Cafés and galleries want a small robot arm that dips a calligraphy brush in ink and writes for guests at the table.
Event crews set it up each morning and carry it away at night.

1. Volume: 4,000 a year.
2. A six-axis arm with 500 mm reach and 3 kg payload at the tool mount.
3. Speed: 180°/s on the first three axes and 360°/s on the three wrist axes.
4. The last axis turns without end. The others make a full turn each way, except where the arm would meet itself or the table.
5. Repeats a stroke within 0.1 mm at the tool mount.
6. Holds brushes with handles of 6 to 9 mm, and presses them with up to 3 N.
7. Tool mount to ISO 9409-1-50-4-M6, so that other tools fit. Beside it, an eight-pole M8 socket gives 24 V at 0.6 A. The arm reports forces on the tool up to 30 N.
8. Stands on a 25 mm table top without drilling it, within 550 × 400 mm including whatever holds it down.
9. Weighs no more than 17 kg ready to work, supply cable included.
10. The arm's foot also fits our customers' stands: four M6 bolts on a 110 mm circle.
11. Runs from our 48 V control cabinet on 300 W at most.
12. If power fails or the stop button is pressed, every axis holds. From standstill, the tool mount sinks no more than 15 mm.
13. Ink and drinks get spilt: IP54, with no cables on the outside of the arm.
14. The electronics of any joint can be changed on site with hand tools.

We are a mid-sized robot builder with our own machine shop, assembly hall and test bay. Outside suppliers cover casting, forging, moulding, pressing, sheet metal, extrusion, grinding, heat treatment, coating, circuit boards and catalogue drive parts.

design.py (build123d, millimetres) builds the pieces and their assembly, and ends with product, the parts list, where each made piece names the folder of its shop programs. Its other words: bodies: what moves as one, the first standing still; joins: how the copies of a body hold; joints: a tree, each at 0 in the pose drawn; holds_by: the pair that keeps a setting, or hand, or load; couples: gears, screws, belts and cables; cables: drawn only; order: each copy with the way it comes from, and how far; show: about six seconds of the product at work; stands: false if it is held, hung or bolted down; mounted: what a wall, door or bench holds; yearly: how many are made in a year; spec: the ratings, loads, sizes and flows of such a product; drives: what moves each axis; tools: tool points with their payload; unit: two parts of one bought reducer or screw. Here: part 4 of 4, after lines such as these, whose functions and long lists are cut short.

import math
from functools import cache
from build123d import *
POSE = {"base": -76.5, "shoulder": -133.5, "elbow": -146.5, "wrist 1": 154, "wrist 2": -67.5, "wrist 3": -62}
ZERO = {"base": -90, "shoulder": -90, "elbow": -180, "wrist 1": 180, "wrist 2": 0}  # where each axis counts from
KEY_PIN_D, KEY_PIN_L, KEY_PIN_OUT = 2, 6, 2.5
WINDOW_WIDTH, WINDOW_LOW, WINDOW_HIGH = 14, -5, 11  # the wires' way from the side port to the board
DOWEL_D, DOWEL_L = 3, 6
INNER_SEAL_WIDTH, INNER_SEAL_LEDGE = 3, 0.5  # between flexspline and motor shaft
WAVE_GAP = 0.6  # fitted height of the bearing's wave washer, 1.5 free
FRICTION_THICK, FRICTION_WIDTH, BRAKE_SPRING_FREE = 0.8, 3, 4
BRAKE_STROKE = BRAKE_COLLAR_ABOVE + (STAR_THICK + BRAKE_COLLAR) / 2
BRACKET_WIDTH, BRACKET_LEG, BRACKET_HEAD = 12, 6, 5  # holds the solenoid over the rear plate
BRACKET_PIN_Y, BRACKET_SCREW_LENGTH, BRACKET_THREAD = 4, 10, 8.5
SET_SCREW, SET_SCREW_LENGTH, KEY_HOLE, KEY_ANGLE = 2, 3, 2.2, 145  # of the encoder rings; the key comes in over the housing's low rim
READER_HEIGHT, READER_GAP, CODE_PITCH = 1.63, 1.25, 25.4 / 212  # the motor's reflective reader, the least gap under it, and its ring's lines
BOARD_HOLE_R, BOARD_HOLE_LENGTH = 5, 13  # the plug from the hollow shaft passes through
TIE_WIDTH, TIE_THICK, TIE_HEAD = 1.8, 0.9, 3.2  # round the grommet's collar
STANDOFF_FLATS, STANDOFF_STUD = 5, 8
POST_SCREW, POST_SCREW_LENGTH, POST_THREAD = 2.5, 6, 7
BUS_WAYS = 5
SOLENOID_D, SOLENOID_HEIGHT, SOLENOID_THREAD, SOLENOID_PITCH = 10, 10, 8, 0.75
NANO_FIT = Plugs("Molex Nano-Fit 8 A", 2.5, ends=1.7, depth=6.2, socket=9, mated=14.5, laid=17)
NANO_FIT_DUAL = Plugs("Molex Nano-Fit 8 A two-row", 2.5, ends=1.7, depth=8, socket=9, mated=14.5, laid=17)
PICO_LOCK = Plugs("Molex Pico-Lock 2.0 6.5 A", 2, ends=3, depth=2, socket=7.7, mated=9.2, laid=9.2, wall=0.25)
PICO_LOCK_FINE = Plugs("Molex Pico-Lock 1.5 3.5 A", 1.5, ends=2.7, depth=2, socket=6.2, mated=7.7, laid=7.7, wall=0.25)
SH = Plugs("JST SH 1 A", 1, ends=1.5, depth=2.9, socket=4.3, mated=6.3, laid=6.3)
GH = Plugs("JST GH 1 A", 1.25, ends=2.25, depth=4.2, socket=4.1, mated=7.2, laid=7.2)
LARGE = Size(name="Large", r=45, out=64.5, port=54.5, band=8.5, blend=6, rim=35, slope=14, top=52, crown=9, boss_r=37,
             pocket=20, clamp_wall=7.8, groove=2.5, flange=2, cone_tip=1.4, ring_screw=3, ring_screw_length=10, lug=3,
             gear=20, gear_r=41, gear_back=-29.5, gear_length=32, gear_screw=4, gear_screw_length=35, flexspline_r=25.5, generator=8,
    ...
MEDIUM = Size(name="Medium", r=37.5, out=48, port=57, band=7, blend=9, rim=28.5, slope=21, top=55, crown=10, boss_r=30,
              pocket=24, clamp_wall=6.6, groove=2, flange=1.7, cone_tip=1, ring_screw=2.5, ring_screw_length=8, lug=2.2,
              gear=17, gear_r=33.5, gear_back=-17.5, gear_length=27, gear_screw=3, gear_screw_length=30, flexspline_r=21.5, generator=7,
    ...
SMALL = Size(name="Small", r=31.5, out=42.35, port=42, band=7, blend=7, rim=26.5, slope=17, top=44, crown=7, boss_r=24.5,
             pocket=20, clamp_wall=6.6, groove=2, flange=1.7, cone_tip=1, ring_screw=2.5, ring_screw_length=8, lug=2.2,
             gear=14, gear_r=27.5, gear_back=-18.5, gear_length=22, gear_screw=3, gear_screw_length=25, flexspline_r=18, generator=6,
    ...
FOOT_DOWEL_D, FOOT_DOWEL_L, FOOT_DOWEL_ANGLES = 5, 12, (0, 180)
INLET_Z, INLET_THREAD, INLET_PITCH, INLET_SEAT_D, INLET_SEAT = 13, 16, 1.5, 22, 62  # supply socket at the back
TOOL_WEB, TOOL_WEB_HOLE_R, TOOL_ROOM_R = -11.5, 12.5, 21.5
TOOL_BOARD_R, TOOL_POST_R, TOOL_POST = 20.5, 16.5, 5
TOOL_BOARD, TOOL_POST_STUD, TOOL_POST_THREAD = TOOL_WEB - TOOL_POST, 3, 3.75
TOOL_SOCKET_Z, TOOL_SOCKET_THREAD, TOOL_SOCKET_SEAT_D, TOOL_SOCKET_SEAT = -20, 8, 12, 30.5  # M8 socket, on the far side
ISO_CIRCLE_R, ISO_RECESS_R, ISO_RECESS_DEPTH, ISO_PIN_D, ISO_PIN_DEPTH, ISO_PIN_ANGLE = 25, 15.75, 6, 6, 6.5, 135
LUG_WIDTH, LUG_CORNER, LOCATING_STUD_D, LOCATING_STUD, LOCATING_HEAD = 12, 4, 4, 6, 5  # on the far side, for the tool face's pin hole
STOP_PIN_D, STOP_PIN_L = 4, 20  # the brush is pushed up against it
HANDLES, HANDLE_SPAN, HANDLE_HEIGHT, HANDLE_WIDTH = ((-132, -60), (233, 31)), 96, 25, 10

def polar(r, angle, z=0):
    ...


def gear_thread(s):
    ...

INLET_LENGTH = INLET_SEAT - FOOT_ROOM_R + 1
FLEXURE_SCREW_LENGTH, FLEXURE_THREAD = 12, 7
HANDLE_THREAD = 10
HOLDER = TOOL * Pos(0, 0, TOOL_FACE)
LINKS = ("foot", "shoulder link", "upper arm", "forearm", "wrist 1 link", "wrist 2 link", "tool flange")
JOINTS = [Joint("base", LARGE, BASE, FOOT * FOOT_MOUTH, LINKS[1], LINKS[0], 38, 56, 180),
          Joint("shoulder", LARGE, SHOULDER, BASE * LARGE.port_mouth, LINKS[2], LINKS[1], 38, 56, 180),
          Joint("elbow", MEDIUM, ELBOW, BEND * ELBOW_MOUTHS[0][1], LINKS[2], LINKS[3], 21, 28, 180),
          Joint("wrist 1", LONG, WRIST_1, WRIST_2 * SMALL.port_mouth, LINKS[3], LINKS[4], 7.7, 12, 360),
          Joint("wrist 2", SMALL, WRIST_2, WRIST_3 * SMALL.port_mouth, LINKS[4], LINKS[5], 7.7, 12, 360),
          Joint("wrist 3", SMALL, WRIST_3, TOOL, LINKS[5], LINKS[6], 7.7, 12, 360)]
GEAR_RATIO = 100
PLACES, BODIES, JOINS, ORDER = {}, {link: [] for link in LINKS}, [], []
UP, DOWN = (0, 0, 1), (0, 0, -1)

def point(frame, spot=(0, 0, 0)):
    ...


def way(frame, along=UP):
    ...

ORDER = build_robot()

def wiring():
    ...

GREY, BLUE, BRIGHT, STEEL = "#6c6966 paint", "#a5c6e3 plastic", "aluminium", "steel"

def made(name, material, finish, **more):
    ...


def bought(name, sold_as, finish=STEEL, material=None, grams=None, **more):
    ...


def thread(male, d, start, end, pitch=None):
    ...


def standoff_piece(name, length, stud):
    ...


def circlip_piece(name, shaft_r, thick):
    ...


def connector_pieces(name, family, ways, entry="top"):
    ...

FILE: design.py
def joint_pieces(s, motor, gear_grams, motor_grams, brake_newtons, preload_newtons):
    n, brake = s.name, f"tubular brake solenoid {SOLENOID_D} x {SOLENOID_HEIGHT}, 12 V 0.5 A, nose M{SOLENOID_THREAD} x {SOLENOID_PITCH}, with size {s.gear} catch pin of 48 HRC and return spring"
    tube_bearing = f"sealed ball bearing {s.tube_bearing}-2RS, {2 * s.tube_r:g} x {2 * s.tube_bearing_r:g} x {s.tube_bearing_width:g}"
    gear = f"strain wave reducer, size {s.gear}, {GEAR_RATIO}:1, hollow, with crossed-roller output bearing"
    motor = f"frameless servo motor {2 * s.stator_r} x {s.stator_length}, 48 V, {motor}, with taped end windings"
    taps = [thread(False, s.output_screw, polar(s.output_circle_r, a, s.gear_face), polar(s.output_circle_r, a, s.gear_face + gear_thread(s))) for a in s.output_angles]
    return {**made(f"{n} housing", "aluminium A380", GREY), **made(f"{n} cap", "PC-ABS", BLUE), **made(f"{n} gasket", "foam", "black rubber"),
            **made(f"{n} flat ring", "rubber EPDM", "black rubber"), **made(f"{n} slide ring", "PTFE", "light grey plastic"),
            **made(f"{n} output flange", "aluminium 7075-T6", BRIGHT), **made(f"{n} wire tube", "stainless steel 304", STEEL),
            **made(f"{n} motor shaft", "steel C45", STEEL), **made(f"{n} rear plate", "aluminium 6061-T6", BRIGHT),
            **made(f"{n} half clamp", "aluminium 7075-T6", BRIGHT), **made(f"{n} brake bracket", "aluminium 6061-T6", BRIGHT),
            **made(f"{n} lower standoff", "stainless steel 303", STEEL),
            **made(f"{n} brake star", "stainless spring steel 301", STEEL), **made(f"{n} drive board", "FR4", "green plastic"),
            **bought(f"{n} circular spline", gear, STEEL, "alloy steel 42CrMo4", gear_grams[0]),
            **bought(f"{n} flexspline", gear, STEEL, "alloy steel 42CrMo4", gear_grams[1], threads=taps),
            **bought(f"{n} wave generator", gear, STEEL, "bearing steel 100Cr6", gear_grams[2]),
            **bought(f"{n} stator", motor, "copper", "electrical steel M270-35A", motor_grams[0]),
            **bought(f"{n} rotor", motor, "nickel", "mild steel S235", motor_grams[1]),
            **bought(f"{n} bearing inner ring", f"BEARING {s.bearing}"), **bought(f"{n} bearing outer ring", f"BEARING {s.bearing}"),
            **bought(f"{n} tube bearing inner ring", tube_bearing, STEEL, "bearing steel 100Cr6", round(0.1 * s.tube_r, 1)),
            **bought(f"{n} tube bearing outer ring", tube_bearing, STEEL, "bearing steel 100Cr6", round(0.17 * s.tube_bearing_r, 1)),
            **bought(f"{n} shaft seal", f"shaft seal {2 * s.seal_land_r:g} x {2 * s.seal_r:g} x {s.seal_width}", "black rubber", "rubber NBR", 1),
            **bought(f"{n} inner seal", f"shaft seal {2 * s.land_r:g} x {2 * s.pilot_r:g} x {INNER_SEAL_WIDTH}", "black rubber", "rubber NBR", 0.8),
            **bought(f"{n} wire bush", f"flanged strain-relief bush for a {2 * s.tube_bore_r:g} mm hole, gripping 3 to 3.5 mm", "black rubber", "rubber EPDM", 0.3),
            **bought(f"{n} wave washer", f"wave washer for a {2 * s.bearing_r} mm bearing, 1.5 free, {preload_newtons} N at {WAVE_GAP}", STEEL, "spring steel", 0.5, flexible=True),
            **bought(f"{n} friction washer", f"steel-backed friction washer {2 * s.tail_r:g} x {2 * (s.tail_r + FRICTION_WIDTH):g} x {FRICTION_THICK} with a flat, dry lining of friction 0.35",
                     "blackened steel", "steel C45", 0.8),
            **bought(f"{n} brake spring", f"nested wave spring for a {2 * s.journal_r:g} mm shaft, {BRAKE_SPRING_FREE} free, {brake_newtons} N at {s.brake - s.brake_spring:g}",
                     STEEL, "spring steel", round(0.01 * s.journal_r ** 2, 1), flexible=True),
            **circlip_piece(f"{n} circlip", s.tail_r, s.clip_thick),
            **bought(f"{n} motor encoder ring", f"reflective optical encoder ring {2 * s.motor_ring_r:g} mm on a hub, {round(2 * math.pi * s.track_r / CODE_PITCH)} lines",
                     BRIGHT, "aluminium 6061-T6", round(0.7 * s.track_r),
                     threads=[thread(False, SET_SCREW, (s.tail_r + SET_SCREW_LENGTH, 0, s.motor_set_screw), (s.tail_flat, 0, s.motor_set_screw))]),
            **bought(f"{n} output encoder ring", f"absolute magnetic encoder ring {2 * s.output_ring_r:g} mm on a hub", "dark grey plastic", "aluminium 6061-T6", round(0.3 * s.track_r),
                     threads=[thread(False, SET_SCREW, (s.output_ring_r, 0, s.output_set_screw), (s.tube_r, 0, s.output_set_screw))]),
            **bought(f"{n} brake solenoid", brake, "zinc steel", "mild steel S235", 6, threads=[thread(True, SOLENOID_THREAD, (0, 0, 0), (0, 0, -BRACKET_HEAD), SOLENOID_PITCH)]),
            **bought(f"{n} brake pin", brake, STEEL, "alloy steel 42CrMo4", 3),
            **bought(f"{n} gear screw", f"ISO4762 M{s.gear_screw}x{s.gear_screw_length}", "blackened steel"),
            **bought(f"{n} output screw", f"ISO4762 M{s.output_screw}x{s.output_screw_length}", "blackened steel"),
            **standoff_piece(f"{n} cap standoff", s.cap_standoff, STANDOFF_STUD)}


def ring_screw_piece(s):
    return bought(f"Ring screw M{s.ring_screw}", f"ISO4762 M{s.ring_screw}x{s.ring_screw_length}", "blackened steel")


def axis_of(j):
    """Axes 1, 2, 4 and 5 turn 360 degrees each way, and axis 6 is endless."""
    moves, on = sorted((j.link, j.output_link), key=LINKS.index, reverse=True)
    joint = {"name": j.name, "type": "hinge", "on": on, "moves": moves, "at": point(j.at, (0, 0, j.size.gear_face)), "axis": way(j.at)}
    if j.name in ZERO:
        reach, now = 160 if j.name == "elbow" else 360, POSE[j.name] - ZERO[j.name]  # the elbow's drive and wires take 360 too, but the folded arm meets itself
        joint["range"] = [round(-reach - now, 1), round(reach - now, 1)]
    return joint


WAYPOINTS = ((0, 0, 0, 0, 0, 360, 1.6), (-7.1, -19.2, 12.8, 3.3, -17.5, 360, 0.4),
             (21.2, -42.9, 63.1, 36.2, -22.5, 360, 0.6), (21.2, -40.7, 70.5, 45.8, -22.5, 360, 0.25), (33.5, -51.2, 82.9, 51.6, -18.3, 360, 0.3), (51.3, -54.4, 87.1, 53.6, -12.3, 360, 0.3),
             (21.6, -64.4, 81.5, 33.2, -22.5, 330, 0.4), (21.6, -62.3, 89.8, 43.5, -22.5, 330, 0.25), (30.1, -48.2, 77.4, 43.3, -20.4, 330, 0.25),
             (32.7, -32.5, 58.5, 35.9, -20.6, 330, 0.25), (31.4, -15.4, 33.1, 23.6, -20.5, 330, 0.3),
             (30.7, -47.2, 67.6, 36.3, -22.5, 390, 0.4), (30.7, -45, 75.1, 46.1, -22.5, 390, 0.25), (47, -32, 59.8, 41.6, -14.7, 390, 0.3), (63.7, -21.9, 47.2, 36, -7.1, 390, 0.3),
             (46.5, -44.7, 48.8, 22.9, -17.6, 360, 0.4), (0, 0, 0, 0, 0, 360, 0.7))
SLIP_RING = "capsule slip ring with torque arm, 4 ways, 1 A, 5.5 mm"
G_CLAMP = "G-clamp 50 mm"

product = {
    "name": "Six-axis collaborative arm with calligraphy brush",
    "yearly": 4000,
    "pieces": {
        **joint_pieces(LARGE, "0.55 N m rated, 0.8 N m at 7 A", (480, 240, 65), (270, 110), 95, 90),
        **joint_pieces(MEDIUM, "0.3 N m rated, 0.4 N m at 4.4 A", (270, 130, 42), (135, 48), 60, 70),
        **joint_pieces(SMALL, "0.11 N m rated, 0.17 N m at 2.8 A", (155, 73, 28), (60, 20), 25, 35),
        **made("Long housing", "aluminium A380", GREY), **made("Long output flange", "aluminium 7075-T6", BRIGHT),
        **made("Foot", "aluminium 6061-T6", BRIGHT), **made("Upper tube", "aluminium 6061-T6", BRIGHT), **made("Forearm tube", "aluminium 6061-T6", BRIGHT),
        **made("Elbow piece", "aluminium A356", GREY),
        **made("Tool body", "aluminium 6061-T6", BRIGHT), **made("Sensor flexure", "aluminium 7075-T6", BRIGHT), **made("Tool face", "aluminium 7075-T6", BRIGHT),
        **made("Tool board", "FR4", "green plastic"), **made("Tool seal", "silicone", "black rubber"),
        **made("Cross bar", "aluminium 6061-T6", BRIGHT), **made("Stem", "aluminium 6061-T6", BRIGHT), **made("Brush clamp", "aluminium 6061-T6", BRIGHT),
        **made("Plain cheek", "aluminium 6061-T6", BRIGHT), **made("Tapped cheek", "aluminium 6061-T6", BRIGHT), **made("Plate", "aluminium 6061-T6", BRIGHT),
        **ring_screw_piece(LARGE), **ring_screw_piece(SMALL), **bought("Set screw", f"ISO4026 M{SET_SCREW}x{SET_SCREW_LENGTH}", "blackened steel"),
        **bought("Locating pin", f"diamond locating pin {ISO_PIN_D} x {LOCATING_HEAD}, with a stud ground to {LOCATING_STUD_D} m6", STEEL, "stainless steel 420", 1.3),
        **bought("Stop pin", f"ISO2338 {STOP_PIN_D}x{STOP_PIN_L}"),
        **bought("Cap screw", "M3x6 six-lobe pan head sealing screw, with an O-ring under its head", STEEL, "stainless steel 304", 0.6, threads=[thread(True, 3, (0, 0, 0), (0, 0, -6))]),
        **bought("Board screw", f"M{POST_SCREW}x{POST_SCREW_LENGTH} six-lobe pan head screw with a captive washer", STEEL, "stainless steel 304", 0.5,
                 threads=[thread(True, POST_SCREW, (0, 0, 0), (0, 0, -POST_SCREW_LENGTH))]),
        **bought("Bracket screw", f"ISO4762 M3x{BRACKET_SCREW_LENGTH}", "blackened steel"), **bought("Flexure screw", f"ISO4762 M3x{FLEXURE_SCREW_LENGTH}", "blackened steel"),
        **standoff_piece("Tool standoff", TOOL_POST, TOOL_POST_STUD), **circlip_piece("Small nose circlip", SMALL.nose_r, SMALL.clip_thick),
        **bought("Key pin", f"ISO2338 {KEY_PIN_D}x{KEY_PIN_L}"),
        **bought("Dowel", f"ISO2338 {DOWEL_D}x{DOWEL_L}"), **bought("Foot dowel", f"ISO2338 {FOOT_DOWEL_D}x{FOOT_DOWEL_L}"),
        **bought("Foot bolt", "ISO4762 M6x20", "blackened steel"), **bought("Tool board screw", "ISO4762 M3x5"), **bought("Countersunk screw", "ISO10642 M4x16"),
        **bought("Stem screw", "ISO10642 M4x20"), **bought("Bar screw", "ISO10642 M6x16"),
        **bought("Clamp screw", "ISO4762 M4x16"), **bought("Cheek screw", "ISO4762 M4x40", "blackened steel"),
        **connector_pieces("Light bus", GH, 4), **connector_pieces("Light motor", PICO_LOCK_FINE, 3, "side"), **connector_pieces("Light side-entry", PICO_LOCK, BUS_WAYS, "side"),
        **connector_pieces("Heavy bus", NANO_FIT_DUAL, 3), **connector_pieces("Heavy motor", NANO_FIT, 3, "side"), **connector_pieces("Heavy side-entry", NANO_FIT, BUS_WAYS, "side"),
        **connector_pieces("Slip ring", SH, 4), **connector_pieces("Tool lead", SH, 5, "side"), **connector_pieces("Tool output", SH, 3, "side"),
        **connector_pieces("Gauge", SH, 6), **connector_pieces("Brake", SH, 2),
        **bought("Supply socket", "M16 panel socket, 63 V 10 A, 6 poles", "nickel", "brass C360", 28,
                 threads=[thread(True, INLET_THREAD, (0, 0, 0), (0, 0, -INLET_LENGTH), INLET_PITCH)]),
        **bought("Tool socket", "M8 panel socket, 30 V 1.5 A, 8 poles", "nickel", "brass C360", 5,
                 threads=[thread(True, TOOL_SOCKET_THREAD, (0, 0, 0), (0, 0, TOOL_ROOM_R - TOOL_SOCKET_SEAT), 1)]),
        **bought("Window grommet", f"rectangular grommet {WINDOW_WIDTH} x {WINDOW_HIGH - WINDOW_LOW}", "black rubber", "rubber EPDM", 0.4),
        **bought("Wire grommet", f"slit oval strain-relief grommet {BOARD_HOLE_LENGTH} x {2 * BOARD_HOLE_R}, gripping 3 to 3.5 mm", "black rubber", "rubber EPDM", 0.4),
        **bought("Cable tie", f"cable tie {TIE_WIDTH} x 71", "white plastic", "PA6", 0.1, flexible=True),
        **bought("Strain gauge", "foil strain gauge, two full bridges, 350 ohm", "orange plastic", "PET", 0.01),
        **bought("Slip ring case", SLIP_RING, STEEL, "stainless steel 304", 1.5), **bought("Slip ring core", SLIP_RING, "brass", "brass C360", 2.5),
        **bought("Brush", "calligraphy brush, bamboo and goat hair", "#1c0a0a paint", "bamboo", 8),
        **bought("Handle", f"bar pull handle, {HANDLE_SPAN} mm centres", "chrome", "zinc", 55,
                 threads=[thread(False, 4, (0, y, 0), (0, y, HANDLE_THREAD)) for y in (-HANDLE_SPAN / 2, HANDLE_SPAN / 2)]),
        **bought("Table clamp", G_CLAMP, "#12308c paint", "cast iron", 300), **bought("Clamp spindle", G_CLAMP, "zinc steel", "mild steel S235", 50),
    },
    "bodies": BODIES,
    "joins": JOINS,
    "joints": [*(axis_of(j) for j in JOINTS),
               *({"name": j.rotor, "type": "hinge", "on": j.link, "moves": j.rotor, "at": point(j.at), "axis": way(j.at)} for j in JOINTS),
               *({"name": j.name + " brake slip", "type": "hinge", "on": j.rotor, "moves": j.name + " brake", "at": point(j.at, (0, 0, j.size.star)), "axis": way(j.at),
                  "holds_by": j.friction} for j in JOINTS),
               *({"name": j.name + " brake pin", "type": "slide", "on": j.link, "moves": j.name + " brake pin", "at": point(j.at * j.size.brake_pin, (0, 0, j.size.bracket_top)),
                  "axis": way(j.at, DOWN), "range": [0, BRAKE_STROKE], "holds_by": j.solenoid} for j in JOINTS)],  # the coil holds the pin up, and its spring down
    "couples": [{"follows": j.rotor, "drive": j.name, "ratio": GEAR_RATIO if LINKS.index(j.link) > LINKS.index(j.output_link) else -GEAR_RATIO,
                 "between": [j.generator, j.flexspline], "unit": True} for j in JOINTS],
    "drives": [{"joint": j.name, "by": [j.stator, j.magnets], "rated": j.rated, "peak": j.peak, "speed": j.speed, "brake": True} for j in JOINTS],
    "tools": [{"on": "Tool face-1", "at": point(HOLDER), "payload_kg": 3}],
    "cables": wiring(),
    "order": ORDER,
    "show": [{"move": dict(zip(POSE, angles)), "seconds": seconds} for *angles, seconds in WAYPOINTS],
    "stands": False,
    "mounted": ["Plate-1", "Clamp spindle-1", "Clamp spindle-2"],  # the table top lies between them
    "spec": {"grams": 15300, "volts": 48, "watts": 300, "ip": 54, "loads": [{"on": "Tool face-1", "newtons": 30, "way": [0, 0, -1]}],
             "mates": [["Tool face-1", "PCD 50"], ["Foot-1", "PCD 110"]]},
}
